**Hand-over after customer visit: rodless pneumatic cylinder, 25 mm bore**

The customer builds handling machines for packing lines and wants to order from our catalogue instead of making drives himself. He needs a double-acting rodless cylinder in four versions. We expect to sell 2,000 of each a year.

| Version | Travel | Speed | Load | Roll moment |
|---|---|---|---|---|
| Basic | 300 mm | 3 m/s | 300 N | 1.5 N m |
| Guided, medium duty | 300 mm | 2 m/s | 675 N | 14 N m |
| Guided, heavy duty | 300 mm | 3 m/s | 3,100 N | 50 N m |
| Load on the side away from the drive | 275 mm | 3 m/s | 300 N | 1.5 N m |

The basic version also sees 15 N m of pitch. His stations fix the travels.

- Thrust: 250 N at 6 bar. Supply: up to 8 bar, filtered, not oiled.
- Surroundings: -10 to +80 °C, with carton dust.
- Each end of travel needs a soft stop that a fitter can set in place. It must stop 1 kg of total moving mass from 2.5 m/s. His machine brakes anything heavier or faster.
- Room: 560 mm long and 85 x 85 mm across, moving parts included.
- Mass: one of each version together, at most 10 kg.

It must fit what he has:
- M5 bolts on a 27 mm square at each end face
- G1/8 fittings
- load plates with M5 on 65 x 25 mm (basic and opposite-side), or M6 in two rows 50 mm apart, spanning 60 and 120 mm (guided)
- magnetic switches that clamp on a 20° dovetail, 19.6 mm wide and 3.5 mm deep

Works cost: 480 euros for one of each version.

We have saws, lathes, machining centres, presses, and assembly with leak testing. Our suppliers cover castings, forgings, sheet metal, mouldings, extrusions, powder metal, springs, seals, bearings and coatings.

# The design

**Getting force out of a closed tube**

A 25 mm bore has 491 mm², so 6 bar gives 295 N and 8 bar gives 393 N. With about 15 % lost to friction, that leaves 250 N and roughly 340 N. That is no more than asked: if tests show more friction, the seals must press less. The question is how the force leaves the barrel.

A magnetic coupling keeps the tube closed, but its carrier turns freely on a round tube, and the basic version must take 1.5 N m of roll without a guide. A cable over pulleys needs a separately guided carrier. I choose a slotted barrel: a web joins piston and carrier through the slot, and steel bands close it inside and out.

The slot turns the barrel into a C. At 8 bar, 0.8 MPa x 25 mm pulls it apart with 20 N per mm of length. At the back wall, 6.2 mm thick at the groove, that gives 20 x 15.6 / (6.2²/6) + 20/6.2 = 52 MPa. Extruded 6063-T6 carries this, and the die forms slot, screw cores and switch dovetails at once, but for a thin bridge across the slot that is slit afterwards. Steel, at 2.9 times the density, would take the set past 10 kg.

The inner band spans a 4 mm slot. At 0.15 mm thick it sees 0.75 x 0.8 x (4/0.15)² = 427 MPa, so it has to be hardened strip. I take 420 stainless because magnets hold it: two ferrite strips beside the slot draw both bands to their seats. Between the piston seals, where there is no pressure, the inner band dips under the web and the outer band climbs over it. Bends of 60 mm radius cost 200,000 x 0.15/120 = 250 MPa.

The band ends are the likely leak. An O-ring pushed past a cut edge would be sliced, so I curl each end of the inner band up into a notch and the O-ring slides in beneath. A set screw in a T-shaped lock presses the band onto a flat of the cushion spigot. The outer band has its own clamp, so either can be set without freeing the other.

**One piece from piston to load**

The web is 3.4 mm thick, which leaves no sensible room for a joint. Piston body, web and carrier are therefore one 6061-T6 extrusion, the yoke, milled to shape. The web is 50 mm long, 44 mm at its two peg holes. Pitch of 15 N m gives about 11 MPa there, and roll of 1.5 N m gives 1,500/(44 x 3.4²/6) = 18 MPa. The root radii see more. On a 40 mm web I estimate 47 MPa at the basic version's rated pitch and 68 MPa in the worst rated cases of the other three. Roll would add 23 MPa, and I allow half as much again for the 1.2 mm roots: 68 + 1.5 x 23 = 103 MPa, over the fatigue limit of 97, and 6063 has only 69. At 50 mm the 68 MPa falls to 68 x 40/50 = 54 or less, and the sum is 54 + 1.5 x 18 = 81 MPa.

Two split acetal rings carry the piston, with centres 96 mm apart. Pitch loads each with 15,000/96 = 156 N, and half the 300 N load adds 150 N, or 1.1 MPa over 11.7 x 24.8 mm. Acetal slide bars on the web take roll on the slot's walls. The bore is greased at assembly, since the air brings no oil.

**Stopping, and the length it takes**

The room allows 130 mm from carrier centre to end face. Half piston, spigot disc and cap need 64 + 19 + 22 = 105 mm, because the cushion nests in the piston. For the last 17 mm a seal in the piston's nose runs on a hollow spigot, and the trapped air leaves past a brass needle beside the port. At 3 m/s the air in the spigot's 5 mm bore moves at 3 x 491/19.6 = 75 m/s, so it does not choke there.

There are 16,000 end caps a year. Milling each from bar would eat the cost aim, so they are A380 die castings with cored pockets, machined only at the barrel face, port and needle. The customer's 27 mm bolt square is also where the cap screws belong, so each screw head carries his M5 thread. Port bushes are turned brass, pressed in.

**Two guides on the same barrel**

All versions share one cylinder, in two lengths, which serves the cost more than anything else. A guide beside the barrel would need a base plate under both, so the barrel itself is the beam. A rail opposite the slot would stack 21.5 + 2 + 24 + 7 mm on one side and 43 mm of drive on the other: 97.5 mm, over the 85. I turn the slot to the front and put the rail on the top dovetail. A tongue on the table reaches down between two drive blocks on the carrier. It stays clear of the carrier's face, so only thrust passes.

For 675 N I choose acetal pads on an anodised prism, cheaper than balls. Each upper pad carries 675/(2 x 0.707) = 477 N on about 711 mm², or 0.67 MPa. Roll adds 14,000/25.5 = 549 N to one: 1.4 MPa. At 3,100 N the load alone makes 3.1 MPa at 3 m/s, too much for pads, so the heavy version gets a bought size 15 profile rail with two ball blocks.

The ball rail needs a seat across its foot and a shoulder to lie against, which the barrel's grooved top does not give. A milled adapter lies on the dovetail's ribs, and sintered nuts in the groove hold the rail through it. Each M4 screw at 2 N m pulls 2/(0.2 x 0.004) = 2,500 N.

For the opposite-side version, an extruded channel screws to the basic carrier and leads round the barrel.

**Assembly and service**

Magnet strips go into the barrel. The piston, with the inner band under its web, slides in from one end, then the band locks and spigots. One end of the inner band is locked, the piston is stroked, and the other end is drawn taut and locked. The outer band, the top strip and the carrier ends with their wipers follow, then clamps, covers and caps. The ball version's nuts must go in before the caps. Pads are adjusted from the front by eight set screws and greased through flush nipples. The only cables are those of the customer's switches. Air hoses go to one port in each cap, at the rear on guided versions.

**Check against the brief**

- Travel 300 and 275 mm: met, 510 - 2 x 105 and 485 - 2 x 105.
- Length: met, 510.6 mm over the screw heads and 485.6 mm for the short unit. No moving part passes the end faces.
- Section: met, 73.5 x 75 mm at worst, over the drive screws' heads.
- Mass: I estimate 8.5 to 8.9 kg for the set, under 10; to be weighed.
- Thrust and speeds: to be tested, since they depend on seal friction and the customer's valves. At full load the medium-duty version misses 250 N: with a friction coefficient of 0.1, its two upper pads take 0.1 x 2 x 477 = 95 N, leaving at most 155 N, or 45 N with full roll, which takes 0.1 x 2 x 549 = 110 N more. Is that enough for the buyer, or should it get the ball guide, at a higher price?
- 300 N, 1.5 N m and 15 N m: to be tested for fatigue. With roll, the web's roots come to about 47 x 40/50 + 27 = 65 MPa in the basic version and 54 + 27 = 81 in the opposite-side one. Against 97 that leaves a sixth in hand at worst, but it rests on my estimates for the roots. At 3 m/s the piston rings see 1.06 x 3 = 3.2 MPa m/s; their heating must be worked out too.
- 675 N and 14 N m: to be tested. At 2 m/s the load alone gives 1.3 MPa m/s, which only greased pads can bear; roll makes it 2.9 on one. Heat and wear must be worked out for the customer's cycle, and if they are too high, this version needs the ball guide.
- 3,100 N: to be tested. The two blocks are within the bought guide's rating, 1,550 N each against 11.4 kN, but the barrel carries this load between its end faces, and its sag there must be measured. Held stiffly, and with the load at mid-travel, each end takes about 3,100 x 510/8 = 198 N m, or 198/(2 x 0.027) = 3.7 kN on each of two cap screws, which 3 N m tightens to 3 kN. The joint would open, so the host machine must support the barrel from below; barrel stress and cap joint must be worked out with that support. 50 N m of roll: not met, and to be tested. It needs 50,000/7.5 = 6.7 kN of screw pull, more than the two screws under the blocks give, so the rail must bring in their neighbours. I estimate 195 MPa in the ribs' fillets, close to yield and far over the fatigue limit. The rail needs a stronger seat on the barrel, which gives this pull wherever the blocks stand and keeps the ribs below 69 MPa. Rib stress and height must be worked out again.
- Soft stop, 1 kg at 2.5 m/s (3.1 J): to be tested; I expect about 4 J. A fitter sets it with a screwdriver at the needle in each cap. The heavy version moves about 1 kg unloaded, which is 4.5 J at 3 m/s, so the host must throttle it at full speed.
- 8 bar: met by the barrel's stress, 52 MPa against a fatigue limit of 69; leakage to be tested. -10 to +80 °C: to be tested. Pads and top strip have 1.2 mm of end room to grow. Carton dust: wipers and covers to be tested.
- Bolts, ports, load patterns and switch dovetail: met, with M5 on 27 mm, G1/8, M5 on 65 x 25 mm, M6 in rows 50 mm apart over 60 and 120 mm, and 20°, 19.6 x 3.5 mm. On the opposite-side version the channel leaves only 7.5 mm in front of the barrel and 3.5 mm below it, so switches belong on the rear dovetail.
- Cost: not costed; it must be worked out against 480 euros before release. The shared cylinder, cast caps, one-piece yoke and plain guide serve it.

There is no brake, so a vertical load falls when the air is vented. A unit may be mounted upright only where the host machine has a clamp that closes by itself and holds the load when the air fails.

The model that follows doesn't have the stronger rail seat yet, and the heavy version may not be released before it does.

design.py (build123d, millimetres) builds the pieces and their assembly, and ends with product, the parts list, where each made piece names the folder of its shop programs. Its other words: bodies: what moves as one, the first standing still; joins: how the copies of a body hold; joints: a tree, each at 0 in the pose drawn; flexible: thin and springy; stops: copies that meet at the end of a range; order: each copy with the way it comes from, and how far; show: about six seconds of the product at work; stands: false if it is held, hung or bolted down; mounted: what a wall, door or bench holds; bends: pressed aside as the other moves; part_of: the larger machine; carries: the load of its use; yearly: how many are made in a year; spec: the ratings, loads, sizes and flows of such a product; drives: what moves each axis; tools: tool points with their payload. Part 1 of 2:

FILE: design.py
"""Four rodless pneumatic cylinders of 25 mm bore: basic, with plain guide, with ball guide, with inversion bracket.

A cylinder's own frame: x along the bore, z toward the slot. A guide's frame: x along the bore, z up.
"""
import math
from collections import namedtuple

from build123d import *

# ---- Cylinder
BORE = 25
PRESSURE = 8  # bar, at most
STROKE, SHORT_STROKE = 300, 275
DEAD_LENGTH = 105  # end face to the middle of the carrier at the end of the stroke
CAP_LENGTH = 22
BARREL_LENGTH = STROKE + 2 * (DEAD_LENGTH - CAP_LENGTH)
SHORT_LENGTH = SHORT_STROKE + 2 * (DEAD_LENGTH - CAP_LENGTH)
CUSHION = 17  # length of each air cushion
DRAFT, SEAT_DRAFT = 1, 0.6  # degrees, on mouldings and outside die castings, and on moulded seats
CORE_DRAFT = 2.5  # degrees, inside die castings
END_ROOM = 1.2  # top strip and slide pads are this much shorter than their seats, and grow into it with damp and at 80 C
M2_5, M3, M4, M5, M6 = 2.5, 3, 4, 5, 6
M3_CORE, M5_CORE, M4_CLEAR, M5_CLEAR, M4_SINK_D = 2.5, 4.2, 4.5, 5.5, 7.5

# ---- Barrel
SLOT_FACE, SIDE_FACE, BACK_FACE = 18, 20, 21.5  # from the axis
LOBE, LOBE_EDGE, LOBE_ROOT = 18.2, 12.2, 11.2  # the four corner lobes
DOVE_OUTER, DOVE_INNER, DOVE_DEPTH, DOVE_ANGLE = 9.8, 4.8, 3.5, 20  # double dovetail, half widths at its face
DOVE_SLOPE = math.tan(math.radians(DOVE_ANGLE))
GROOVE_DEPTH, GROOVE_LAND, GROOVE_UNDERCUT, GROOVE_ANGLE = 2.8, 0.8, 1.4, 25  # between two ribs: flanks so flat that a nut hardly spreads them
SLOT_NARROW, SLOT_WIDE, SLOT_STEP = 4, 6, 14.6
BRIDGE = 1.2  # shuts the slot for the extrusion die; it is slit well above the band's seat, so no burr lies there
# Magnet strips beside the slot, glued in, one with its north pole up and one down: they pull the inner band to its seat with 14 times its weight.
STRIP_Y, STRIP_WIDTH, STRIP_HEIGHT, STRIP_PLAY = 5.6, 2.5, 4, 0.15
AIR_WAY_D, AIR_WAY_Y, AIR_WAY_Z = 3, 7.2, -14.6  # idle here: other caps use them to feed both chambers from one end
SCREW_SQUARE = 27
CORNERS = [(y * SCREW_SQUARE / 2, z * SCREW_SQUARE / 2) for y in (-1, 1) for z in (-1, 1)]
BARREL_THREAD = 16
MOUTH_D, MOUTH_ANGLE, MOUTH_LENGTH = 26.6, 20, 3  # lead-in, wider than the fitted O-ring (26.1) and the cup seal's lip

# ---- Bands
BAND = 0.15  # thickness
BAND_RADIUS, BAND_SHORT = 60, 0.5  # bends in the piston, the outer band's gap to each end of the barrel
INNER_WIDTH, INNER_Z, INNER_SEAT = 7, 12, 7.2
INNER_RISE, INNER_ANGLE, INNER_FOOT = -3.9, 9, 51  # dip under the web
BEVEL_ANGLE, BEVEL_LAND = 5, 0.05  # ground edges of the inner band
OUTER_WIDTH, OUTER_Z = 16, SLOT_FACE - BAND
OUTER_RISE, OUTER_ANGLE, OUTER_FOOT = 7.5, 16, 52  # climb over the web
# Each end of the inner band is curled up into the slot: the O-ring slides in under the curl, and a blade in this hook draws the band taut (10 N).
HOOK_X, HOOK_RADIUS, HOOK_ANGLE = -1, 2.5, 135
BAND_SLIP = 2  # slots let the outer band be laid flat without tension; its bow takes up the barrel's growth when warm

# ---- Lock of the inner band, clamp of the outer band, and their cover (x = 0 at the barrel's end, negative inward)
STRIP_BED, LOCK_WAY = OUTER_Z - STRIP_HEIGHT - 2 * STRIP_PLAY, 2 * (STRIP_Y + STRIP_PLAY) + STRIP_WIDTH  # the lock's way spans both magnet grooves
LOCK_FROM, LOCK_TO, LOCK_SCREW_X, LOCK_SCREW_LENGTH, LOCK_PLAY = -5, -17, -8.7, 8, 0.2
WING_SPAN, WING_TO, T_SLOT, T_SLOT_CORNER = 17, -13, 2, 4  # the lock's wings bear under the roof of a T-slot
NOTCH_CORNER, NOTCH_MOUTH, NOTCH_MOUTH_LENGTH = 1.6, 13, 2.2  # the slot's lips are cut back for the hook
CLAMP_SCREWS = [(-13.3, y) for y in (-3.3, 3.3)]
CLAMP_X, CLAMP_LENGTH, CLAMP_WIDTH, CLAMP_FOOT, CLAMP_STEP, CLAMP_HEIGHT, CLAMP_HOLE = -9.5, 14, 15.2, 12, 1.7, 4.2, 3.4
FORK_WIDTH = 4.6  # clamp and outer band leave lock screw and hook open, so each band is set without freeing the other
COVER_LENGTH, COVER_WIDTH, COVER_HEIGHT, COVER_BEVEL = 18, 18, 7.3, 2.3
COVER_WALL, BARB, BARB_LENGTH, BARB_PLAY = 1.2, 0.3, 4, 0.15
PRY_WIDTH, PRY_DEPTH, PRY_HEIGHT = 4, 1, 3.5  # blind notch for a blade that lies on the end cap

# ---- End cap (x = 0 on the barrel, positive outward; port toward -y)
CAP_SIZE, CAP_CORNER, CAP_EDGE = 41, 5, 0.8
PORT_FACE = 20.3
PORT_X, PORT_Z = 13, -2.5
PORT_D, PORT_PITCH, PORT_CORE = 9.728, 0.907, 8.8  # G1/8 to ISO 228
BUSH_FLANGE_D = 15.5
BUSH_D, BUSH_LENGTH, BUSH_FLANGE, BUSH_TIGHT = 12, 10, 0.8, 0.02
BUSH_SEAT, BUSH_GRIP, BUSH_NOSE_D, BUSH_PLAY = BUSH_LENGTH + 1, 4, 11.5, 0.1  # its grip ends short of the cap screw's way
NEEDLE_X, NEEDLE_Z = 4, 3.7
NEEDLE_BORE, NEEDLE_BORE_DEPTH, NEEDLE_THREAD_DEPTH, NEEDLE_SEAT_DEPTH, NEEDLE_SEAT_D = 4, 8.6, 13.6, 15.1, 1.6  # 2 mm of wall to the flat face
MAIN_WAY_D, MAIN_WAY_DEPTH, CROSS_WAY_D = 8.5, 18.5, 6
BYPASS_D, BYPASS_Y, BYPASS_DEPTH = 3.2, -7, 15.5
POCKET_IN, POCKET_OUT, POCKET_WIDTH, POCKET_DEPTH = 11.4, 16.2, 15.5, 18  # cored from the barrel's side
HUB_CORES = [(5.6, -5.6, BYPASS_DEPTH), (5.6, 5.6, BYPASS_DEPTH), (-5.6, -5.6, 7)]  # (y, z, depth) of blind holes that thin the hub
SCREW_SEAT_D, SCREW_WAY_D = 11.2, 8.6

# ---- Cap screw: its head carries the M5 mounting thread
HEAD_D, HEAD_HEIGHT, SOCKET, SOCKET_DEPTH = 10.4, 3.5, 5.1, 2.5
HEAD_PROUD = 0.3
SEAT_DEPTH = HEAD_HEIGHT - HEAD_PROUD
NECK_D, NECK_LENGTH, CAP_SCREW_LENGTH, CAP_SCREW_THREAD, MOUNT_DEPTH = 7.2, 11, 32, 15, 11.5

# ---- Cushion needle (z = 0 on the port's face) and the collar that keeps it captive
NEEDLE_HEAD_D, NEEDLE_SLOT, NEEDLE_SLOT_DEPTH, COLLAR_BORE = 3, 1, 0.8, 3.1
COLLAR_LENGTH, COLLAR_SLOT_DEPTH, COLLAR_CHAMFER = 2.5, 0.5, 0.35  # M5 x 0.5
COLLAR_CORE, COLLAR_THREAD_DEPTH, COLLAR_CORE_DEPTH, NEEDLE_LEAD_IN = 4.5, 3.25, 4, 0.7
NEEDLE_PITCH, NEEDLE_OPENS, NEEDLE_SHUTS = 0.5, 0.5, 1.3  # travel out to the collar and in to the seat
NEEDLE_GROOVE_Z, NEEDLE_GROOVE, NEEDLE_GROOVE_D, NEEDLE_THREAD = -5.7, 1.4, 2.4, (-8.2, -11.4)
NEEDLE_SHOULDER, NEEDLE_SEALS_AT = -COLLAR_LENGTH - NEEDLE_OPENS, NEEDLE_SHUTS - NEEDLE_SEAT_DEPTH
NEEDLE = [(NEEDLE_HEAD_D / 2, 0), (NEEDLE_HEAD_D / 2, NEEDLE_SHOULDER), (1.95, NEEDLE_SHOULDER), (1.95, -6.7), (1.8, -7), (1.1, -7), (1.1, NEEDLE_THREAD[0]),
          (M3 / 2, NEEDLE_THREAD[0]), (M3 / 2, NEEDLE_THREAD[1] + 0.4), (1.1, NEEDLE_THREAD[1]), (0.9, NEEDLE_THREAD[1]),
          (0.9, NEEDLE_SEALS_AT + 0.4), (0.4, NEEDLE_SEALS_AT - 1.6)]  # (radius, z): head, body, relief, thread, stem, taper

# ---- Cushion spigot (x as for the cap)
PLUG_D, PLUG_LENGTH, PLUG_FLANGE_D, PLUG_FLANGE = 24.9, 19, 28, 1.5  # the flange lies sunk in the barrel's end
PILOT_LENGTH, PILOT_SEAT_D, PILOT_SEAT = 1.5, 9.1, 1.8  # a boss inside the inner O-ring centres the cap
PLUG_GROOVE_X, PLUG_GROOVE_WIDTH, PLUG_GROOVE_D = -15.6, 4.6, 19.1
FACE_GROOVE_IN, FACE_GROOVE_OUT, FACE_GROOVE, FACE_GROOVE_DEPTH = 9, 22, 2, 1.15  # a groove for each of two O-rings
RING_DUCT = 0.5  # the land between them lies this much lower: the bypass works in all four positions of the cap
SPIGOT_D, SPIGOT_BORE = 8, 5
PLUG_BYPASS_D, PLUG_BYPASS_Z = 2, -(FACE_GROOVE_IN + FACE_GROOVE_OUT) / 4

# ---- Yoke: piston body, web and carrier in one
CARRIER_LENGTH, CARRIER_WIDTH, CARRIER_TOP, CARRIER_UNDER = 120, 33, 31, 19.6
CHANNEL, CHANNEL_FLOOR = 16.6, 24.3  # way of the outer band; its floor leads the load into the web
LOAD_X, LOAD_Y, LOAD_DEPTH = 65, 25, 8  # four M5 threads
LOAD_HOLES = [(x * LOAD_X / 2, y * LOAD_Y / 2) for x in (-1, 1) for y in (-1, 1)]
PISTON_D, PISTON_HALF, PISTON_HOLE, PISTON_CORE = 24, 54, 13, 12.4  # the hole is extruded small and bored at both ends
RING_X, RING_LENGTH, RING_SEAT_D, RING_D, RING_GAP = 42, 11.7, 21, 24.8, 7.8  # the bearing rings sit on the yoke itself
WEB, WEB_HALF, WINDOW, MILL_CORNER = 3.4, 25, 10, 3.2
WEB_ROOT, WEB_FOOT = 1.2, 11.2  # radius of the web's roots; it stands on a flat of the piston body, so that the lower ones clear the slot's lips
TUNNEL, TUNNEL_ROOF, WINDOW_FLOOR = 8, 8.6, 7.8  # way of the inner band
PIN_X, PIN_D, PIN_LENGTH, PIN_WALL = 34, 3, 20, 0.6
PEG_X, PEG_Z, PEG_D, PEG_PLAY, BAR_THICK, NOSE_LENGTH, NOSE_THICK = 10, 16.6, 3, 0.2, 1.15, 12, 2.9  # slide bars
MAGNET_LENGTH, MAGNET_WIDTH, MAGNET_HEIGHT, MAGNET_FLOOR, MAGNET_PLAY = 8, 4, 3, 8.4, 0.3
TOP_STRIP, TOP_STRIP_LENGTH, TOP_VEE = 2.8, CARRIER_LENGTH - END_ROOM, 0.7
TRIM_PLAY = 0.15  # round the carrier's plastic pieces, which also stay this far under its load face
SIDE_WIPER_Y, WIPER_GROOVE = 14.2, 1.2
END_PLATE, END_SCREW_Y, END_SCREW_Z, END_THREAD = 3.5, 12.2, 27.3, 6
WIPER_WIDTH, WIPER_TOP = 30, 20.3
WIPER_SOLE, WIPER_LIP, WIPER_PRESS, WIPER_PINCH = SLOT_FACE + 0.6, 0.7, 0.15, 0.2  # only the lips touch the barrel
WIPER_BACK, WIPER_BACK_TOP = 1.5, 22.8
SHOE_LENGTH, SHOE_WIDTH, SHOE_GAP, SHOE_TOP, SHOE_RIB, SHOE_RIB_TOP = 10, 14, 0.2, 21.3, 2, 26
SHOE_SOLE, SHOE_ANGLE = 4.8, 11

# ---- Piston end (x from the middle of the piston)
TAIL_X, SEAL_X, NOSE_X = 30, 56, 62
BUFFER_X = DEAD_LENGTH - CAP_LENGTH - PLUG_LENGTH
SEAL_SEAT_D, RECESS_D, WELL_D, WELL_FLOOR = 17, 13, 9, 39.5
CUSHION_SEAL, CUP_SEAL, CUP_PRESS, CUP_HEEL = 3.4, 5.5, 0.4, 0.2  # the cup's lip stands so far outside the bore, and its heel inside
LUG_Y, LUG_WIDTH = 10, 3  # a lug on the cup's heel lies in a notch of the flange, and keeps its flat under the band
RAMP_WIDTH, RAMP_WALL, RAMP_CORE = 7, 1.5, (6.6, 8.9)
LIP_X = SEAL_X + 2
SPIGOT_LENGTH = BUFFER_X - LIP_X + CUSHION + 1
RETAINER_D, RETAINER_BORE, RETAINER_GAP, PLIER_D = 19, 11, 3, 1.3
BEAD_X, BEAD_GROOVE = 60.7, 1.3  # the square shoulder of the retainer's bead, and the width of its groove
BUFFER, BUFFER_WAY = 0.6, 3

# ---- Both guides
GUIDE_LENGTH = BARREL_LENGTH - 1  # sawn profiles that go in between the end caps
TABLE_TOP, TABLE_FRONT, TABLE_BACK, TABLE_BEVEL = 53, -40.5, 32, 7
TONGUE, TONGUE_END, TONGUE_ROOT = 43.4, -16.5, 2.6
TABLE_ROW = 25
TABLE_HOLES = [(x, y) for y in (-TABLE_ROW, TABLE_ROW) for x in (-60, -40, -30, 0, 30, 60)]  # M6
BLOCK_HEIGHT, BLOCK_KNEE, BLOCK_TIP, BLOCK_TOE, BLOCK_SEAT, BLOCK_SEAT_D = 9.5, 41, 57, 3, 6, 10
WASHER = 1

# ---- Plain guide
PRISM_Z, PRISM_TIP, PRISM_LAND, PRISM_FLANK = 33, 23, 0.5, 5
PRISM_HALF = PRISM_LAND + PRISM_FLANK
RAIL_SIDE, RAIL_SKIRT, RAIL_SPLIT, HOOK_TOE = 17, 18.5, -10, 17
STRIP_SCREWS, STRIP_SCREW_Z, STRIP_SINK = [50 * k for k in range(-4, 5)], 23, 4.2
RAIL_THREAD = 10.5
CARRIAGE_LENGTH, CARRIAGE_UNDER, CARRIAGE_TONGUE = 142, 23, 8.5
PAD_BACK, PAD_FRONT, PAD_HEIGHT, PAD_GAP, PAD_PLAY, PLATE, PLATE_GAP, CARRIAGE_LIP = 25.5, 19, 15, 2, 0.05, 2, 0.6, 21
PAD_LENGTH, PLATE_LENGTH, PLATE_WIDTH = CARRIAGE_LENGTH - END_ROOM, CARRIAGE_LENGTH - 0.3, PAD_HEIGHT - 0.5
ADJUSTERS = [(x, PRISM_Z + z) for x in (-60, -20, 20, 60) for z in (-4.6, 4.6)]
ADJUSTER_LENGTH = 8
NIPPLE_D = 6
GREASE_D, NIPPLE_DEPTH, NIPPLE_SEAT, CARRIAGE_THREAD = 3, 4.5, 5.2, 9
GUARD, GUARD_WIDTH, GUARD_LOW, GUARD_HIGH, GUARD_SCREW_Y, GUARD_SCREW_Z = 6, 64, 24, 51.5, 27, 45.5
GUARD_SEAM, GUARD_STEP, GUARD_LIP, GUARD_LIP_HEIGHT = 4, 0.4, 1.5, 2.6
GUARD_WALL, GUARD_FOOT, GUARD_BOSS, GUARD_PLAY, FELT, FELT_PRESS = 2.2, 4, 4.3, 0.8, 3, 0.5  # foot and boss stop the pads' ends

# ---- Ball guide: profile rail and blocks of size 15
TABLE_LENGTH, TABLE_UNDER, TABLE_SKIRT, TABLE_WALL = 144, 39.5, 20, 5
EXTRA_HOLES = [(x, TABLE_ROW) for x in (-17.5, 8, 17.5)]  # M6
ADAPTER_TOP = 22
DATUM_WIDTH, DATUM_HEIGHT, SEAT_STOCK = 1.5, 1.2, 0.3  # rail and blocks lie against milled shoulders at the rear
NUT_LENGTH, NUT_DROP, NUT_TOP, NUT_PLAY, NUT_END_PLAY = 32, 0.4, ADAPTER_TOP - 0.4, 0.1, 0.4  # dovetail nuts under the rail's screws
NUT_NECK_LENGTH, NUT_NECK_WIDTH, NUT_FILLET = 28, 8.5, 0.5
BALL_RAIL, BALL_RAIL_PITCH, BALL_RAIL_SINK, RAIL_PLUG = 15, 60, 5.3, 1.1
RAIL_SCREWS = [BALL_RAIL_PITCH * (k - 3.5) for k in range(8)]
RUNNER_X, RUNNER_LENGTH, RUNNER_STEEL, RUNNER_WIDTH, RUNNER_HEIGHT, RUNNER_GAP, RUNNER_GRID = 36.5, 61.4, 39.4, 34, 24, 4.3, 26
RUNNER_THREAD = 5
SCRAPER, SCRAPER_SCREWS, RUNNER_NIPPLE_Z = 1, [(-12, 10), (12, 10)], 19
RUNNER_HOLES = [(x * RUNNER_GRID / 2, y * RUNNER_GRID / 2) for x in (-1, 1) for y in (-1, 1)]
TABLE_SCREWS = [(end * RUNNER_X + x, y) for end in (-1, 1) for x, y in RUNNER_HOLES]
TABLE_SINK, RUNNER_PLAY = 4.7, 0.6

# ---- Inversion bracket
BRACKET_LENGTH, BRACKET_WALL, BRACKET_FRONT, BRACKET_UNDER, BRACKET_CORNER = 127, 6, -33.5, -31, 8
BRACKET_TOP = CARRIER_TOP + BRACKET_WALL
BRACKET_MIDDLE = (BRACKET_TOP + BRACKET_UNDER) / 2

# ---- The four units: name of the axis, middle of the barrel, roll about x, barrel length, carrier off the middle
OFF_MIDDLE = {BARREL_LENGTH: 4, SHORT_LENGTH: 9}
Unit = namedtuple("Unit", "axis middle roll length shift")
UNITS = [Unit(axis, middle, roll, length, OFF_MIDDLE[length]) for axis, middle, roll, length in (
    ("basic", (0, 0, 341), 0, BARREL_LENGTH),
    ("plain guide", (0, 0, 231), 90, BARREL_LENGTH),
    ("ball guide", (0, 0, 127), 90, BARREL_LENGTH),
    ("inversion", (-14, 0, -BRACKET_UNDER), 0, SHORT_LENGTH))]

UP = (Align.CENTER, Align.CENTER, Align.MIN)
DOWN = (Align.CENTER, Align.CENTER, Align.MAX)


def lean(depth, angle=DRAFT):
    return depth * math.tan(math.radians(angle))


def outline(corners):
    """A face through corners (u, v) or (u, v, radius)."""
    area = sum(a[0] * b[1] - b[0] * a[1] for a, b in zip(corners, corners[1:] + corners[:1]))
    with BuildSketch() as sketch:
        Polygon(*[c[:2] for c in (corners if area > 0 else corners[::-1])], align=None)
        for u, v, *radius in corners:
            if radius:
                fillet(sketch.vertices().sort_by_distance((u, v, 0))[0], radius[0])
    return sketch.sketch


def flipped(corners):
    return [(-u, *rest) for u, *rest in corners[::-1]]


def symmetric(half):
    return outline(half + flipped(half))


def profile(section, length):
    """A length of a (y, z) section along x, about its middle."""
    with BuildPart() as bar:
        extrude(Plane.YZ * section, amount=length / 2, both=True)
    return bar.part


def turned_x(corners):
    """A body of revolution about x from (x, radius) corners."""
    with BuildPart() as body:
        revolve(outline(corners), Axis.X)
    return body.part


def turned_z(corners):
    """A body of revolution about z from (radius, z) corners."""
    with BuildPart() as body:
        revolve(Plane.XZ * outline(corners), Axis.Z)
    return body.part


def facing(way, *points):
    """Places for holes that enter a face which looks this way."""
    return [Plane(point, z_dir=way).location for point in points]


# ================================================================ barrel and bands

def bore_section():
    """Flat on top, where the inner band seats. Tangents lead from there into the round, so that the seals meet no step."""
    half, seat, radius = INNER_SEAT / 2, INNER_Z + BAND, BORE / 2
    angle = math.atan2(half, seat) + math.acos(radius / math.hypot(half, seat))
    y, z = radius * math.sin(angle), radius * math.cos(angle)
    with BuildSketch() as bore:
        with BuildLine():
            Polyline((y, z), (half, seat), (-half, seat), (-y, z))
            ThreePointArc((-y, z), (0, -radius), (y, z))
        make_face()
    return bore.sketch


def rib():
    """One rib of a dovetail as (across, height over its face, radius), from the outer root to the floor of the groove."""
    wall = DOVE_INNER + GROOVE_UNDERCUT
    return [(DOVE_OUTER - DOVE_DEPTH * DOVE_SLOPE, -DOVE_DEPTH, 0.4), (DOVE_OUTER, 0, 0.4), (DOVE_INNER, 0, 0.3), (DOVE_INNER, -GROOVE_LAND, 0.3),
            (wall, -GROOVE_LAND - lean(GROOVE_UNDERCUT, GROOVE_ANGLE), 0.5), (wall, -GROOVE_DEPTH, 0.5)]


def barrel_section(bridge=False):
    floor, far = SIDE_FACE - DOVE_DEPTH, LOCK_WAY / 2
    near = 2 * STRIP_Y - far
    with BuildSketch() as section:
        add(symmetric([(LOBE, SLOT_FACE, 2.5), (LOBE, LOBE_EDGE, 2), (floor, LOBE_ROOT, 0.4),
                       *[(SIDE_FACE + height, across, radius) for across, height, radius in rib() + flipped(rib())],
                       (floor, -LOBE_ROOT, 0.4), (LOBE, -LOBE_EDGE, 2), (LOBE, DOVE_DEPTH - BACK_FACE, 4),
                       *[(across, -BACK_FACE - height, radius) for across, height, radius in rib()]]))
        add(bore_section(), mode=Mode.SUBTRACT)
        add(symmetric([(SLOT_NARROW / 2, 0), (SLOT_NARROW / 2, SLOT_STEP), (SLOT_WIDE / 2, SLOT_STEP), (SLOT_WIDE / 2, OUTER_Z),
                       (near, OUTER_Z), (near, STRIP_BED), (far, STRIP_BED), (far, OUTER_Z),
                       (OUTER_WIDTH / 2 + 0.3, OUTER_Z), (OUTER_WIDTH / 2 + 0.3, SLOT_FACE + 1)]), mode=Mode.SUBTRACT)
        if bridge:
            add(symmetric([(SLOT_NARROW / 2, SLOT_STEP - BRIDGE), (SLOT_NARROW / 2, SLOT_STEP)]))
        with Locations(*CORNERS):
            Circle(M5_CORE / 2, mode=Mode.SUBTRACT)
        with Locations((AIR_WAY_Y, AIR_WAY_Z), (-AIR_WAY_Y, AIR_WAY_Z)):
            Circle(AIR_WAY_D / 2, mode=Mode.SUBTRACT)
    return section.sketch


def barrel_mouth():
    """(x, radius) of the seat for the spigot's flange and the seals' lead-in behind it."""
    return [(0, PLUG_FLANGE_D / 2), (-PLUG_FLANGE, PLUG_FLANGE_D / 2), (-PLUG_FLANGE, MOUTH_D / 2), (-PLUG_FLANGE - MOUTH_LENGTH, MOUTH_D / 2 - lean(MOUTH_LENGTH, MOUTH_ANGLE))]


def barrel_pockets():
    """Open to the barrel's end, each as (x of its end, width, corner radius, floor, roof)."""
    below = INNER_Z - 2
    return {"way": (LOCK_TO, LOCK_WAY, NOTCH_CORNER, STRIP_BED, SLOT_FACE),
            "notch": (LOCK_FROM, INNER_SEAT + LOCK_PLAY, NOTCH_CORNER, below, STRIP_BED),
            "mouth": (-NOTCH_MOUTH_LENGTH, NOTCH_MOUTH, NOTCH_CORNER, below, STRIP_BED),
            "T-slot": (WING_TO - T_SLOT_CORNER, WING_SPAN + 2 * LOCK_PLAY, T_SLOT_CORNER, STRIP_BED, STRIP_BED + T_SLOT)}


def barrel_end():
    """What is cut from each end."""
    mouth = barrel_mouth()
    with BuildPart() as waste:
        add(turned_x([(0, 0), *mouth, (mouth[-1][0], 0)]))
        for x, width, corner, floor, roof in barrel_pockets().values():
            extrude(Plane.XY.offset(floor) * outline([(1, -width / 2), (1, width / 2), (x, width / 2, corner), (x, -width / 2, corner)]), amount=roof - floor)
    return waste.part


def make_barrel(length=BARREL_LENGTH):
    waste = barrel_end()
    with BuildPart() as barrel:
        add(profile(barrel_section(), length))
        with PolarLocations(length / 2, 2):
            add(waste, mode=Mode.SUBTRACT)
        for end in (-1, 1):
            with Locations(*facing((end, 0, 0), *[(end * length / 2, y, z) for y, z in CORNERS])):
                Hole(M5 / 2, BARREL_THREAD)
    return barrel.part


def make_short_barrel():
    return make_barrel(SHORT_LENGTH)


def band_corners(end, level, rise, angle, foot, shift):
    """A band's underside as (x, z): flat on the barrel, and led round the web where the piston stands."""
    crest = foot - abs(rise) / math.tan(math.radians(angle))
    return [(-end, level), (shift - foot, level), (shift - crest, level + rise), (shift + crest, level + rise), (shift + foot, level), (end, level)]


def inner_corners(length):
    return band_corners(length / 2 + HOOK_X - HOOK_RADIUS, INNER_Z, INNER_RISE, INNER_ANGLE, INNER_FOOT, OFF_MIDDLE[length])


def outer_corners(length):
    return band_corners(length / 2 - BAND_SHORT, OUTER_Z, OUTER_RISE, OUTER_ANGLE, OUTER_FOOT, OFF_MIDDLE[length])


def fork():
    """The way to lock screw and hook, open to the barrel's end."""
    with BuildSketch() as way:
        SlotCenterToCenter(-2 * LOCK_SCREW_X, FORK_WIDTH)
    return way.sketch


def make_inner_band(length=BARREL_LENGTH):
    # the edges are ground from the seals' side only
    edge, top, corners = INNER_WIDTH / 2, INNER_Z + BAND, inner_corners(length)
    bevel = (BAND - BEVEL_LAND) / math.tan(math.radians(BEVEL_ANGLE))
    section = symmetric([(edge - bevel, INNER_Z), (edge, top - BEVEL_LAND), (edge, top)])
    with BuildPart() as hooked:
        revolve(Plane.YZ * section, Axis((0, 0, INNER_Z + HOOK_RADIUS), (0, -1, 0)), HOOK_ANGLE)
    with BuildPart() as strip:
        with BuildLine(Plane.XZ) as path:
            FilletPolyline(*corners, radius=BAND_RADIUS)
        sweep(Plane.YZ.offset(corners[0][0]) * section, path.line)
        with PolarLocations(corners[-1][0], 2):
            add(hooked.part)
    return strip.part


def make_outer_band(length=BARREL_LENGTH):
    corners = outer_corners(length)
    with BuildPart() as strip:
        with BuildLine(Plane.XZ) as path:
            FilletPolyline(*corners, radius=BAND_RADIUS)
        sweep(Plane.YZ.offset(corners[0][0]) * symmetric([(OUTER_WIDTH / 2, OUTER_Z), (OUTER_WIDTH / 2, SLOT_FACE)]), path.line)
        with BuildSketch():
            with PolarLocations(length / 2, 2):
                add(fork())
                with Locations(*CLAMP_SCREWS):
                    SlotCenterToCenter(BAND_SLIP, CLAMP_HOLE)
        extrude(amount=CARRIER_TOP, mode=Mode.SUBTRACT)
    return strip.part


def make_short_inner_band():
    return make_inner_band(SHORT_LENGTH)


def make_short_outer_band():
    return make_outer_band(SHORT_LENGTH)


def make_magnet_strip(length):
    with BuildPart() as strip:
        Box(length - 2 * COVER_LENGTH, STRIP_WIDTH, STRIP_HEIGHT, align=DOWN)
    return strip.part


def lock_plan(wings, holes=(M4, M3)):
    side, tip = LOCK_WAY / 2 - LOCK_PLAY, WING_SPAN / 2
    half = [(LOCK_FROM, tip, 0.5), (WING_TO, tip, 0.5), (WING_TO, side)] if wings else [(LOCK_FROM, side)]
    half.append((LOCK_TO, side, NOTCH_CORNER))
    with BuildSketch() as plan:
        add(outline(half + [(x, -y, *radius) for x, y, *radius in half[::-1]]))
        for points, d in zip(([(LOCK_SCREW_X, 0)], CLAMP_SCREWS), holes):
            with Locations(*points):
                Circle(d / 2, mode=Mode.SUBTRACT)
    return plan.sketch


def make_band_lock():
    """A T-nut, which stops on the end of its way. Its set screw presses the whole middle of the inner band onto the spigot's flat:
    600 N hold 120 N, against 10 N of drag from the piston. Unlocked, the band's hook still catches on the slot's lips."""
    with BuildPart() as lock:
        roof = Plane.XY.offset(STRIP_BED + T_SLOT)
        extrude(roof * lock_plan(True), amount=LOCK_PLAY - T_SLOT)
        extrude(roof * lock_plan(False), amount=OUTER_Z - STRIP_BED - T_SLOT)
    return lock.part


def clamp_plan(width):
    with BuildSketch() as plan:
        with Locations((CLAMP_X, 0)):
            RectangleRounded(CLAMP_LENGTH, CLAMP_WIDTH, 1)
            Rectangle(CLAMP_LENGTH, width, mode=Mode.INTERSECT)
        add(fork(), mode=Mode.SUBTRACT)
        with Locations(*CLAMP_SCREWS):
            Circle(CLAMP_HOLE / 2, mode=Mode.SUBTRACT)
    return plan.sketch


def make_band_clamp():
    """Its screws squeeze the outer band onto the top of the band lock."""
    with BuildPart() as clamp:
        extrude(clamp_plan(CLAMP_FOOT), amount=CLAMP_STEP)
        extrude(Plane.XY.offset(CLAMP_STEP) * clamp_plan(CLAMP_WIDTH), amount=CLAMP_HEIGHT - CLAMP_STEP)
    return clamp.part


def cover_form(inset):
    half, top, bevel = COVER_WIDTH / 2 - inset, COVER_HEIGHT - inset, COVER_BEVEL - 0.6 * inset
    with BuildPart() as form:
        with BuildSketch():
            with Locations((-COVER_LENGTH / 2, 0)):
                Rectangle(COVER_LENGTH - 2 * inset, 2 * half)
        extrude(amount=top, taper=DRAFT)
        chamfer(form.edges().filter_by(Axis.X).group_by(Axis.Z)[-1], bevel)
        fillet([e for e in form.edges() if e.center().Z > 1 and abs(e.center().X + COVER_LENGTH / 2) > 1], 0.4 if inset else 1)
    return form.part


def cover_barbs():
    """A lead-in below and a 45 degree ramp above: the cover is thumbed on, and prised off."""
    wall, tip, top = COVER_WIDTH / 2 - COVER_WALL, CLAMP_WIDTH / 2 - BARB, CLAMP_STEP - BARB - BARB_PLAY
    root = wall + 0.3
    barb = [(root, 0), (wall, 0), (tip, top - 0.2), (tip, top), (root, top + root - tip)]
    with BuildPart() as barbs:
        for corners in (barb, flipped(barb)):
            extrude(Plane.YZ.offset(-COVER_LENGTH / 2) * outline(corners), amount=BARB_LENGTH / 2, both=True)
    return barbs.part


def pry_notch(wall=0):
    with BuildPart() as notch:
        with BuildSketch():
            Rectangle(2 * (PRY_DEPTH + wall), PRY_WIDTH + 2 * wall)
        extrude(amount=COVER_HEIGHT if wall else PRY_HEIGHT, taper=-DRAFT if wall else DRAFT)
        add(cover_form(wall / 2), mode=Mode.INTERSECT)
    return notch.part


def make_clamp_cover():
    with BuildPart() as cover:
        add(cover_form(0))
        add(cover_form(COVER_WALL), mode=Mode.SUBTRACT)
        add(cover_barbs())
        add(pry_notch(COVER_WALL))
        add(pry_notch(), mode=Mode.SUBTRACT)
    return cover.part


# ================================================================ ends

def cap_casting(stock=0):
    """The cap as it leaves the die, with stock on the face that meets the barrel."""
    parting, seat = Plane.YZ.offset(-stock), CAP_LENGTH - SEAT_DEPTH
    with BuildPart() as cap:
        with BuildSketch(parting):
            RectangleRounded(CAP_SIZE, CAP_SIZE, CAP_CORNER)
        extrude(amount=CAP_LENGTH + stock, taper=DRAFT)
        fillet(cap.faces().sort_by(Axis.X)[-1].edges(), CAP_EDGE)
        with BuildSketch(parting):
            with PolarLocations((POCKET_IN + POCKET_OUT) / 2, 3, -90, 270):
                RectangleRounded(POCKET_OUT - POCKET_IN, POCKET_WIDTH, 2)
        extrude(amount=POCKET_DEPTH + stock, taper=CORE_DRAFT, mode=Mode.SUBTRACT)
        fillet(cap.edges().filter_by_position(Axis.X, POCKET_DEPTH - 0.01, POCKET_DEPTH + 0.01), CAP_EDGE)
        for y, z, d, depth in ((0, 0, MAIN_WAY_D, MAIN_WAY_DEPTH), *[(y, z, BYPASS_D, depth) for y, z, depth in [(BYPASS_Y, NEEDLE_Z, BYPASS_DEPTH), *HUB_CORES]]):
            with Locations((0, y, z)):
                add(turned_x([(-stock, 0), (-stock, d / 2 + lean(stock, CORE_DRAFT)), (depth, d / 2 - lean(depth, CORE_DRAFT), CAP_EDGE), (depth, 0)]), mode=Mode.SUBTRACT)
        screw_way = turned_x([(-stock, 0), (-stock, SCREW_WAY_D / 2 - lean(seat + stock, CORE_DRAFT)), (seat, SCREW_WAY_D / 2),
                              (seat, SCREW_SEAT_D / 2 - lean(SEAT_DEPTH, CORE_DRAFT)), (CAP_LENGTH, SCREW_SEAT_D / 2), (CAP_LENGTH, 0)])
        with Locations(*[(0, y, z) for y, z in CORNERS]):
            add(screw_way, mode=Mode.SUBTRACT)
    return cap.part


def make_end_cap():
    with BuildPart() as cap:
        add(cap_casting())
        with Locations(*facing((-1, 0, 0), (0, 0, 0))):
            Hole(PILOT_SEAT_D / 2, PILOT_SEAT)
        with Locations(*facing((0, -1, 0), (PORT_X, -PORT_FACE, PORT_Z))):
            Hole(BUSH_FLANGE_D / 2, BUSH_FLANGE)
            Hole(BUSH_D / 2, BUSH_GRIP + 0.3)
            Hole(BUSH_NOSE_D / 2, BUSH_SEAT)
            Hole(CROSS_WAY_D / 2, PORT_FACE)
        with Locations(*facing((0, -1, 0), (NEEDLE_X, -PORT_FACE, NEEDLE_Z))):
            Hole(M5 / 2, COLLAR_THREAD_DEPTH)
            add(turned_z([(0, 0), (COLLAR_CORE / 2, 0), (COLLAR_CORE / 2, -COLLAR_CORE_DEPTH), (NEEDLE_BORE / 2, -COLLAR_CORE_DEPTH - NEEDLE_LEAD_IN),
                          (NEEDLE_BORE / 2, -NEEDLE_BORE_DEPTH), (0, -NEEDLE_BORE_DEPTH)]), mode=Mode.SUBTRACT)
            Hole(M3 / 2, NEEDLE_THREAD_DEPTH)
            Hole(M3_CORE / 2, NEEDLE_SEAT_DEPTH)
            Hole(NEEDLE_SEAT_D / 2, PORT_FACE)
    return cap.part


def bush_corners():
    """(radius, z) from the nose to the flange's rim."""
    nose, seat = (BUSH_NOSE_D - BUSH_PLAY) / 2, (BUSH_D + BUSH_TIGHT) / 2
    return [(nose - 0.3, -BUSH_LENGTH), (nose, 0.8 - BUSH_LENGTH), (nose, -BUSH_GRIP - 0.4), (seat, -BUSH_GRIP), (seat, -BUSH_FLANGE), (BUSH_FLANGE_D / 2 - 0.05, -BUSH_FLANGE)]


def make_port_bush():
    """Pressed in: a fine knurl under the flange takes the fitting's torque. The nose has play, which anaerobic sealant fills."""
    outside, thread = bush_corners(), PORT_D / 2
    return turned_z([*outside, (outside[-1][0], 0), (thread + 0.5, 0), (thread, -0.5), (thread, -BUSH_LENGTH)])


def cap_screw_corners(shank):
    cone = NECK_LENGTH + (NECK_D - shank) / 2 / math.tan(math.radians(30))
    return [(0, HEAD_HEIGHT), (HEAD_D / 2 - 0.5, HEAD_HEIGHT), (HEAD_D / 2, HEAD_HEIGHT - 0.5), (HEAD_D / 2, 0), (NECK_D / 2, 0), (NECK_D / 2, -NECK_LENGTH),
            (shank / 2, -cone), (shank / 2, shank / 2 - 1.9 - CAP_SCREW_LENGTH), (1.9, -CAP_SCREW_LENGTH), (0, -CAP_SCREW_LENGTH)]


def make_cap_screw():
    with BuildPart() as screw:
        add(turned_z(cap_screw_corners(M5)))
        with BuildSketch(Plane.XY.offset(HEAD_HEIGHT)):
            RegularPolygon(SOCKET / 2, 6, major_radius=False)
        extrude(amount=-SOCKET_DEPTH, mode=Mode.SUBTRACT)
        with Locations((0, 0, HEAD_HEIGHT)):
            Hole(M5 / 2, MOUNT_DEPTH)
    return screw.part


def make_cushion_needle():
    with BuildPart() as needle:
        add(turned_z([(0, 0), *NEEDLE, (0, NEEDLE[-1][1])]))
        with BuildSketch(Plane.XY.offset(NEEDLE_GROOVE_Z)):
            Circle(NEEDLE_BORE)
            Circle(NEEDLE_GROOVE_D / 2, mode=Mode.SUBTRACT)
        extrude(amount=NEEDLE_GROOVE / 2, both=True, mode=Mode.SUBTRACT)
        Box(NEEDLE_BORE, NEEDLE_SLOT, NEEDLE_SLOT_DEPTH, align=DOWN, mode=Mode.SUBTRACT)
    return needle.part


def make_needle_collar():
    """Screwed in flush with permanent threadlocker while the needle is shut. The needle's shoulder meets it before the thread or the O-ring lets go."""
    outer, inner = M5 / 2, COLLAR_BORE / 2
    with BuildPart() as collar:
        add(turned_z([(inner, 0), (outer, 0), (outer, COLLAR_CHAMFER - COLLAR_LENGTH), (outer - COLLAR_CHAMFER, -COLLAR_LENGTH), (inner, -COLLAR_LENGTH)]))
        Box(2 * M5, NEEDLE_SLOT, COLLAR_SLOT_DEPTH, align=DOWN, mode=Mode.SUBTRACT)
    return collar.part


def spigot_corners():
    """(x, radius) from the tip to the back of the flange."""
    tip, plug, flange = -PLUG_LENGTH - SPIGOT_LENGTH, PLUG_D / 2, PLUG_FLANGE_D / 2 - 0.1
    return [(tip, SPIGOT_D / 2 - 0.5), (tip + 1, SPIGOT_D / 2), (-PLUG_LENGTH, SPIGOT_D / 2), (-PLUG_LENGTH, plug - 0.4),
            (0.7 - PLUG_LENGTH, plug), (-PLUG_FLANGE, plug), (-PLUG_FLANGE, flange), (0, flange)]


def pilot_corners():
    pilot = FACE_GROOVE_IN / 2
    return [(0, pilot), (PILOT_LENGTH - 0.4, pilot), (PILOT_LENGTH, pilot - 0.4)]


def make_cushion_spigot():
    corners = spigot_corners()
    with BuildPart() as spigot:
        add(turned_x([(corners[0][0], SPIGOT_BORE / 2), *corners, *pilot_corners(), (PILOT_LENGTH, SPIGOT_BORE / 2)]))
        with BuildSketch(Plane.YZ.offset(PLUG_GROOVE_X)):
            Circle(BORE)
            Circle(PLUG_GROOVE_D / 2, mode=Mode.SUBTRACT)
        extrude(amount=PLUG_GROOVE_WIDTH / 2, both=True, mode=Mode.SUBTRACT)
        with BuildSketch(Plane.YZ):
            Circle(FACE_GROOVE_OUT / 2)
            Circle(FACE_GROOVE_IN / 2, mode=Mode.SUBTRACT)
        extrude(amount=-FACE_GROOVE_DEPTH, mode=Mode.SUBTRACT)
        with BuildSketch(Plane.YZ.offset(-FACE_GROOVE_DEPTH)):
            Circle(FACE_GROOVE_OUT / 2 - FACE_GROOVE)
            Circle(FACE_GROOVE_IN / 2 + FACE_GROOVE, mode=Mode.SUBTRACT)
        extrude(amount=FACE_GROOVE_DEPTH - RING_DUCT)
        with Locations((0, 0, INNER_Z)):  # flat under the inner band
            Box(PLUG_LENGTH, BORE, 2, align=(Align.MAX, Align.CENTER, Align.MIN), mode=Mode.SUBTRACT)
        with Locations(*facing((1, 0, 0), (0, 0, PLUG_BYPASS_Z))):
            Hole(PLUG_BYPASS_D / 2, PLUG_LENGTH)
    return spigot.part


# ================================================================ piston and carrier

def top_vee(play=0):
    wall, low = CHANNEL / 2 - play, CARRIER_TOP - TOP_STRIP
    return [(wall, CARRIER_TOP - play), (wall, low + 1.6), (wall + TOP_VEE, low + 0.8), (wall, low)]


def wiper_tongue(y):
    return [(y - 0.6, CARRIER_UNDER), (y - 0.9, CARRIER_UNDER + WIPER_GROOVE), (y + 0.9, CARRIER_UNDER + WIPER_GROOVE), (y + 0.6, CARRIER_UNDER)]


def yoke_section():
    side = CARRIER_WIDTH / 2
    with BuildSketch() as section:
        Circle(PISTON_D / 2)
        with Locations((0, WEB_FOOT)):
            Rectangle(BORE, BORE, align=(Align.CENTER, Align.MIN), mode=Mode.SUBTRACT)
        add(symmetric([(TUNNEL / 2, 0), (TUNNEL / 2, WEB_FOOT), (WEB / 2, WEB_FOOT, WEB_ROOT), (WEB / 2, CARRIER_UNDER, WEB_ROOT), *wiper_tongue(SIDE_WIPER_Y),
                       (side, CARRIER_UNDER), (side, CARRIER_TOP, 0.6), *top_vee(), (CHANNEL / 2, CHANNEL_FLOOR)]))
        Circle(PISTON_CORE / 2, mode=Mode.SUBTRACT)
        add(symmetric([(TUNNEL / 2, 0), (TUNNEL / 2, TUNNEL_ROOF, 0.4)]), mode=Mode.SUBTRACT)
    return section.sketch


def make_yoke():
    half = CARRIER_LENGTH / 2
    with BuildPart() as yoke:
        add(profile(yoke_section(), CARRIER_LENGTH))
        with GridLocations(2 * PISTON_HALF + half, 0, 2, 1):  # the piston body is shorter than the carrier
            Box(half, BORE, 2 * CARRIER_UNDER, mode=Mode.SUBTRACT)
        for width, floor in ((CHANNEL, CARRIER_UNDER), (WINDOW, WINDOW_FLOOR)):  # windows where the bands part
            with BuildSketch(Plane.XY.offset(floor)):
                with GridLocations(2 * WEB_HALF + half, 0, 2, 1):
                    RectangleRounded(half, width, MILL_CORNER)
            extrude(amount=CHANNEL_FLOOR - floor, mode=Mode.SUBTRACT)
        with PolarLocations(0, 2):  # seats of the bearing rings and of the piston ends' tails
            add(turned_x([(RING_X, RING_SEAT_D / 2), (RING_X, BORE / 2), (half, BORE / 2), (half, 0), (TAIL_X - 0.5, 0), (TAIL_X - 0.5, PISTON_HOLE / 2),
                          (PISTON_HALF, PISTON_HOLE / 2), (PISTON_HALF, RING_SEAT_D / 2)]), mode=Mode.SUBTRACT)
        with Locations(*[(x, y, CARRIER_TOP) for x, y in LOAD_HOLES]):
            Hole(M5 / 2, LOAD_DEPTH)
        for end in (-1, 1):
            with Locations(*facing((end, 0, 0), *[(end * half, y, END_SCREW_Z) for y in (-END_SCREW_Y, END_SCREW_Y)])):
                Hole(M2_5 / 2, END_THREAD)
            with Locations(*facing((0, 1, 0), (end * PIN_X, 0, 0))):
                Hole(PIN_D / 2, PISTON_D)
            with Locations(*facing((0, 1, 0), (end * PEG_X, 0, PEG_Z))):
                Hole(PEG_D / 2, WEB)
        with BuildSketch(*magnet_places()):
            SlotCenterToCenter(MAGNET_LENGTH, MAGNET_WIDTH + MAGNET_PLAY)
        extrude(amount=PISTON_D / 2, mode=Mode.SUBTRACT)
    return yoke.part


def magnet_places():
    """One magnet lies under each side that has dovetails for a switch, all with their north poles toward the same end of the bore."""
    return [Rot(angle, 0, 0) * Pos(0, 0, MAGNET_FLOOR) for angle in (90, 180, 270)]


def piston_end_corners():
    """(x, radius) round the section: tail with its pilot, flange, seal seat, recess, cushion well."""
    tail, seat, recess, well = PISTON_HOLE / 2 - 0.02, SEAL_SEAT_D / 2, RECESS_D / 2, WELL_D / 2
    return [(WELL_FLOOR - 2, 0), (WELL_FLOOR - 2, tail - 2.6), (TAIL_X, tail - 2.4), (TAIL_X, tail - 0.7), (TAIL_X + 0.8, tail - lean(PISTON_HALF - TAIL_X, SEAT_DRAFT)), (PISTON_HALF, tail),
            (PISTON_HALF, PISTON_D / 2), (SEAL_X, PISTON_D / 2), (SEAL_X, seat), (NOSE_X, seat - lean(NOSE_X - SEAL_X, SEAT_DRAFT)), (NOSE_X, recess + 0.05), (SEAL_X, recess),
            (SEAL_X, well + lean(SEAL_X - WELL_FLOOR, SEAT_DRAFT)), (WELL_FLOOR, well), (WELL_FLOOR, 0)]


def piston_end_moulding():
    """It carries the seals and the band's ramp only; its flange lies on the yoke's end face."""
    flat, back = INNER_Z - 0.15, Plane.YZ.offset(PISTON_HALF)
    with BuildPart() as end:
        add(turned_x(piston_end_corners()))
        extrude(back * symmetric([(RAMP_WIDTH / 2, WELL_D / 2 + 0.4), (RAMP_WIDTH / 2, BORE / 2)]), amount=RING_X - PISTON_HALF, taper=DRAFT)  # the ramp, which also keys the bearing ring
        extrude(back * symmetric([(RAMP_WIDTH / 2 - RAMP_WALL, z) for z in RAMP_CORE]), amount=RING_X - PISTON_HALF, taper=-DRAFT / 2, mode=Mode.SUBTRACT)
        ramp = [(SEAL_X + 1, flat + 0.1), (INNER_FOOT, flat), (RING_X - 1, flat - lean(INNER_FOOT - RING_X + 1, INNER_ANGLE)), (RING_X - 1, BORE), (SEAL_X + 1, BORE)]
        extrude(Plane.XZ * outline(ramp), amount=BORE, both=True, mode=Mode.SUBTRACT)
        with Locations((PISTON_HALF, LUG_Y, 0)):
            Box(SEAL_X - PISTON_HALF, BORE, LUG_WIDTH, align=(Align.MIN, Align.MIN, Align.CENTER), mode=Mode.SUBTRACT)
    return end.part


def bead_groove():
    """From x, to x, and radius of the turned groove in the piston's nose."""
    return BEAD_X + 0.05 - BEAD_GROOVE, BEAD_X + 0.05, RECESS_D / 2 + BARB + 0.1


def make_piston_end():
    start, shoulder, radius = bead_groove()
    with BuildPart() as end:
        add(piston_end_moulding())
        add(turned_x([(start, 0), (start, radius), (shoulder, radius), (shoulder, 0)]), mode=Mode.SUBTRACT)
        with Locations(*facing((0, 1, 0), (PIN_X, 0, 0))):
            Hole(PIN_D / 2, PISTON_HOLE)
    return end.part


def retainer_gap():
    with BuildPart() as gap:
        with Locations((SEAL_X, 0, 0)):
            Box(BUFFER_X - SEAL_X, RETAINER_GAP, BORE, align=(Align.MIN, Align.CENTER, Align.MAX))
    return gap.part


def make_seal_retainer():
    """A split ring that keeps both seals. Circlip pliers close it with 30 N; its square shoulder holds the 66 N of air on the cushion seal.
    Its four broad buffers are the end stop, and leave the air a way to the piston's face."""
    start, neck, face, bore, rim = SEAL_X + CUSHION_SEAL + 0.1, RECESS_D / 2 + 0.04, BUFFER_X - BUFFER, RETAINER_BORE / 2, RETAINER_D / 2
    with BuildPart() as retainer:
        add(turned_x([(start, bore), (start, neck - 0.1), (BEAD_X - 0.25, neck + BARB), (BEAD_X, neck + BARB), (BEAD_X, neck), (NOSE_X, neck),
                      (NOSE_X, rim), (BUFFER_X, rim - 0.05), (BUFFER_X, bore - 0.1)]))
        with BuildSketch(Plane.YZ.offset(face)):
            Rectangle(BORE, BUFFER_WAY)
            Rectangle(BUFFER_WAY, BORE)
        extrude(amount=BUFFER, mode=Mode.SUBTRACT)
        add(retainer_gap(), mode=Mode.SUBTRACT)
        with BuildSketch(Plane.YZ.offset(NOSE_X)):
            with PolarLocations((neck + rim) / 2 - 0.2, 2, 245, 100):
                Circle(PLIER_D / 2)
        extrude(amount=BUFFER_X - NOSE_X, mode=Mode.SUBTRACT)
    return retainer.part


def bearing_ring_corners():
    """(x, radius) along the running face, with a lead-in at each end."""
    radius = RING_D / 2
    return [(0, radius - 0.2), (0.5, radius), (RING_LENGTH - 0.5, radius), (RING_LENGTH, radius - 0.2)]


def make_bearing_ring():
    """Split, and without draft, so that it bears over its whole length. x = 0 at its inner end."""
    with BuildPart() as ring:
        add(turned_x([(0, RING_SEAT_D / 2), *bearing_ring_corners(), (RING_LENGTH, RING_SEAT_D / 2)]))
        Box(RING_LENGTH, RING_GAP, BORE, align=(Align.MIN, Align.CENTER, Align.MIN), mode=Mode.SUBTRACT)
    return ring.part


def make_cup_seal():
    """Its outside follows the bore, flat and corners too, so that the lip presses as hard at the band's edges as elsewhere."""
    seat, lip = SEAL_SEAT_D / 2, BORE / 2
    sections = [Plane.YZ.offset(x) * scale(bore_section(), 1 + over / lip, about=(0, 0, 0)) for x, over in ((0, -CUP_HEEL), (CUP_SEAL, CUP_PRESS))]
    with BuildPart() as seal:
        loft(sections, ruled=True)
        add(turned_x([(0, 0), (0, seat), (CUP_SEAL, seat - 0.3), (CUP_SEAL, 0)]), mode=Mode.SUBTRACT)
        add(turned_x([(CUP_SEAL, seat + 0.8), (2.5, seat + 1.5), (2.5, lip - 1.8), (CUP_SEAL, lip - 1.2)]), mode=Mode.SUBTRACT)
        with Locations((0, LUG_Y + 0.1, 0)):
            Box(SEAL_X - PISTON_HALF - 0.2, PISTON_D / 2 - LUG_Y - 0.1, LUG_WIDTH, align=(Align.MAX, Align.MIN, Align.CENTER))
    return seal.part


def make_cushion_seal():
    """Its lip shuts against the trapped air and lifts to let fresh air in."""
    out, lip = RECESS_D / 2 + 0.15, SPIGOT_D / 2 - 0.15
    return turned_x([(0, lip + 0.9), (LIP_X - SEAL_X, lip), (2.6, lip + 0.7), (1.4, lip + 1.5), (CUSHION_SEAL, lip + 1.7), (CUSHION_SEAL, out), (0, out)])

def make_slide_bar():
    """Runs on the slot's wall, which keeps its pegs in the web; its nose reaches round one end of the web and parts the two bands."""
    flank, root, tip = Plane.XZ.offset(-WEB / 2), WEB_HALF + 0.7, WEB_HALF + NOSE_LENGTH
    low = INNER_Z + BAND + 0.15 - lean(INNER_FOOT - tip, INNER_ANGLE)
    high = OUTER_Z - 0.15 + lean(OUTER_FOOT - tip, OUTER_ANGLE)
    nose = [(root, TUNNEL_ROOF - 0.1), (root + 2.5, TUNNEL_ROOF + 0.05), (tip, low, 1), (tip, high, 1), (root + 2.5, CHANNEL_FLOOR), (root, CHANNEL_FLOOR + 0.4)]
    under, top = SLOT_STEP + 0.3, CARRIER_UNDER - WEB_ROOT - 0.1
    with BuildPart() as bar:
        extrude(flank * outline([(-WEB_HALF, under, 1), (root + 2.5, under, 1), (root + 2.5, top, 1), (-WEB_HALF, top, 1)]), amount=-BAR_THICK)
        with BuildSketch(flank):
            add(outline(nose))
            add(outline([(root + 2.5, low + 1.2, 1), (tip - 2.5, low + 2.2, 1), (tip - 2.5, high - 2.2, 1), (root + 2.5, high - 1, 1)]), mode=Mode.SUBTRACT)
        extrude(amount=NOSE_THICK)
        with BuildSketch(flank):
            with Locations((-PEG_X, PEG_Z), (PEG_X, PEG_Z)):
                Circle((PEG_D - PEG_PLAY) / 2)
        extrude(amount=WEB / 2 - 0.1)
    return bar.part


def top_strip_section():
    return symmetric(top_vee(TRIM_PLAY))


def make_top_strip():
    return profile(top_strip_section(), TOP_STRIP_LENGTH)


def side_wiper_section():
    """A soft lip that leans outward, so that the bearing rings carry the load."""
    out, tip = CARRIER_WIDTH / 2 - SIDE_WIPER_Y - 0.6, SLOT_FACE - WIPER_PRESS
    return outline([*wiper_tongue(0), (out, tip + WIPER_LIP * 0.7), (out - WIPER_LIP * 0.7, tip)])


def make_side_wiper():
    return profile(side_wiper_section(), CARRIER_LENGTH)


def wiper_underside():
    """(x, z) from the yoke's end to the tip of the lip, which a groove behind it leaves free to bend."""
    return [(0, WIPER_SOLE), (WIPER_BACK, WIPER_SOLE), (WIPER_BACK + 0.3, WIPER_TOP - 0.9), (END_PLATE - 0.4, WIPER_TOP - 0.9), (END_PLATE + 0.3, SLOT_FACE - WIPER_PRESS)]


def shoe():
    """The rigid shoe of a carrier end, with its rib: it lays the outer band down on the magnet strips."""
    knee, low = -SHOE_SOLE, SLOT_FACE + SHOE_GAP
    toe = low + lean(knee + SHOE_LENGTH, SHOE_ANGLE)
    with BuildPart() as shoe:
        extrude(Plane.YZ * symmetric([(SHOE_WIDTH / 2, low), (SHOE_WIDTH / 2, SHOE_TOP), (SHOE_RIB / 2, SHOE_TOP), (SHOE_RIB / 2, SHOE_RIB_TOP)]), amount=-SHOE_LENGTH, taper=DRAFT)
        for waste in ([(knee, low), (-SHOE_LENGTH, toe), (-SHOE_LENGTH, low)], [(0, SHOE_RIB_TOP), (-SHOE_LENGTH, SHOE_RIB_TOP), (-SHOE_LENGTH, SHOE_TOP + 0.5)]):
            extrude(Plane.XZ * outline(waste), amount=SHOE_WIDTH, both=True, mode=Mode.SUBTRACT)
    return shoe.part


def make_end_wiper():
    """Its lip wipes the slot face; its back is pinched against the yoke on both sides of the shoe. x = 0 at the yoke's end."""
    x, tip = wiper_underside()[-1]
    with BuildPart() as wiper:
        extrude(Plane.XZ * outline([*wiper_underside(), (x + WIPER_LIP, tip), (END_PLATE, WIPER_TOP), (WIPER_BACK, WIPER_TOP), (WIPER_BACK, WIPER_BACK_TOP), (0, WIPER_BACK_TOP)]),
                amount=WIPER_WIDTH / 2, both=True)
        with BuildSketch(Plane.XY.offset(tip)):
            Rectangle(2 * END_PLATE, WIPER_WIDTH, align=(Align.MIN, Align.CENTER))
        extrude(amount=WIPER_BACK_TOP - tip, taper=DRAFT, mode=Mode.INTERSECT)
        with Locations((0, 0, WIPER_TOP)):
            Box(2 * END_PLATE, SHOE_WIDTH + 2 * TRIM_PLAY, WIPER_BACK_TOP, align=UP, mode=Mode.SUBTRACT)
    return wiper.part


def wiper_pockets():
    """The room for the two halves of the wiper's back."""
    with BuildPart() as room:
        Box(WIPER_BACK - WIPER_PINCH, WIPER_WIDTH + 2 * TRIM_PLAY, WIPER_BACK_TOP, align=(Align.MIN, Align.CENTER, Align.MIN))
        Box(2 * END_PLATE, SHOE_WIDTH, WIPER_BACK_TOP, align=UP, mode=Mode.SUBTRACT)
    return room.part


def make_carrier_end():
    half, foot = CARRIER_WIDTH / 2, WIPER_SOLE
    with BuildPart() as plate:
        extrude(Plane.YZ * symmetric([(half, foot), (half, CARRIER_TOP - TRIM_PLAY, 1)]), amount=END_PLATE, taper=DRAFT)
        chamfer([e for e in plate.faces().sort_by(Axis.X)[-1].edges() if e.center().Z > foot + 1], 0.25)
        Box(2 * END_PLATE, WIPER_WIDTH + 2 * TRIM_PLAY, WIPER_TOP, align=UP, mode=Mode.SUBTRACT)
        add(wiper_pockets(), mode=Mode.SUBTRACT)
        add(shoe())
        with Locations(*facing((1, 0, 0), *[(END_PLATE, y, END_SCREW_Z) for y in (-END_SCREW_Y, END_SCREW_Y)])):
            CounterSinkHole(1.4, 2.8, END_PLATE, 90)
    return plate.part


# ================================================================ plain guide

def prism(play=0):
    """The rear flanks of the rail, from the top down."""
    slant = play * (math.sqrt(2) - 1)
    upper = [(PRISM_TIP - PRISM_FLANK + slant, PRISM_HALF + play), (PRISM_TIP + play, PRISM_LAND + slant)]
    return [(y, PRISM_Z + z) for y, z in upper] + [(y, PRISM_Z - z) for y, z in upper[::-1]]


def hook():
    """The jaw that reaches under the outer flank of the barrel's dovetail."""
    return [(RAIL_SIDE, RAIL_SKIRT, 0.4), (LOBE_EDGE - 0.3, RAIL_SKIRT), (LOBE_ROOT - 0.1, HOOK_TOE, 0.4),
            (DOVE_OUTER - (SIDE_FACE - HOOK_TOE) * DOVE_SLOPE, HOOK_TOE, 0.4), (DOVE_OUTER, SIDE_FACE)]


def prism_rail_section():
    under = PRISM_Z - PRISM_HALF
    return outline([*prism(), (RAIL_SIDE, under), *hook(), (RAIL_SPLIT + 0.6, SIDE_FACE), (RAIL_SPLIT + 0.6, under - 1.8), (RAIL_SPLIT, under - 1.5), (RAIL_SPLIT, under), *flipped(prism())])


def make_prism_rail():
    with BuildPart() as rail:
        add(profile(prism_rail_section(), GUIDE_LENGTH))
        with Locations(*facing((0, -1, 0), *[(x, RAIL_SPLIT, STRIP_SCREW_Z) for x in STRIP_SCREWS])):
            Hole(M4 / 2, RAIL_THREAD)
    return rail.part


def clamp_strip_section():
    top = PRISM_Z - PRISM_HALF
    return outline([*flipped(hook()), (-RAIL_SIDE, top, 0.4), (RAIL_SPLIT, top, 0.4), (RAIL_SPLIT, SIDE_FACE + 0.5)])


def make_clamp_strip():
    with BuildPart() as strip:
        add(profile(clamp_strip_section(), GUIDE_LENGTH))
        with Locations(*facing((0, -1, 0), *[(x, -RAIL_SIDE, STRIP_SCREW_Z) for x in STRIP_SCREWS])):
            CounterBoreHole(M4_CLEAR / 2, M4_SINK_D / 2, STRIP_SINK)
    return strip.part
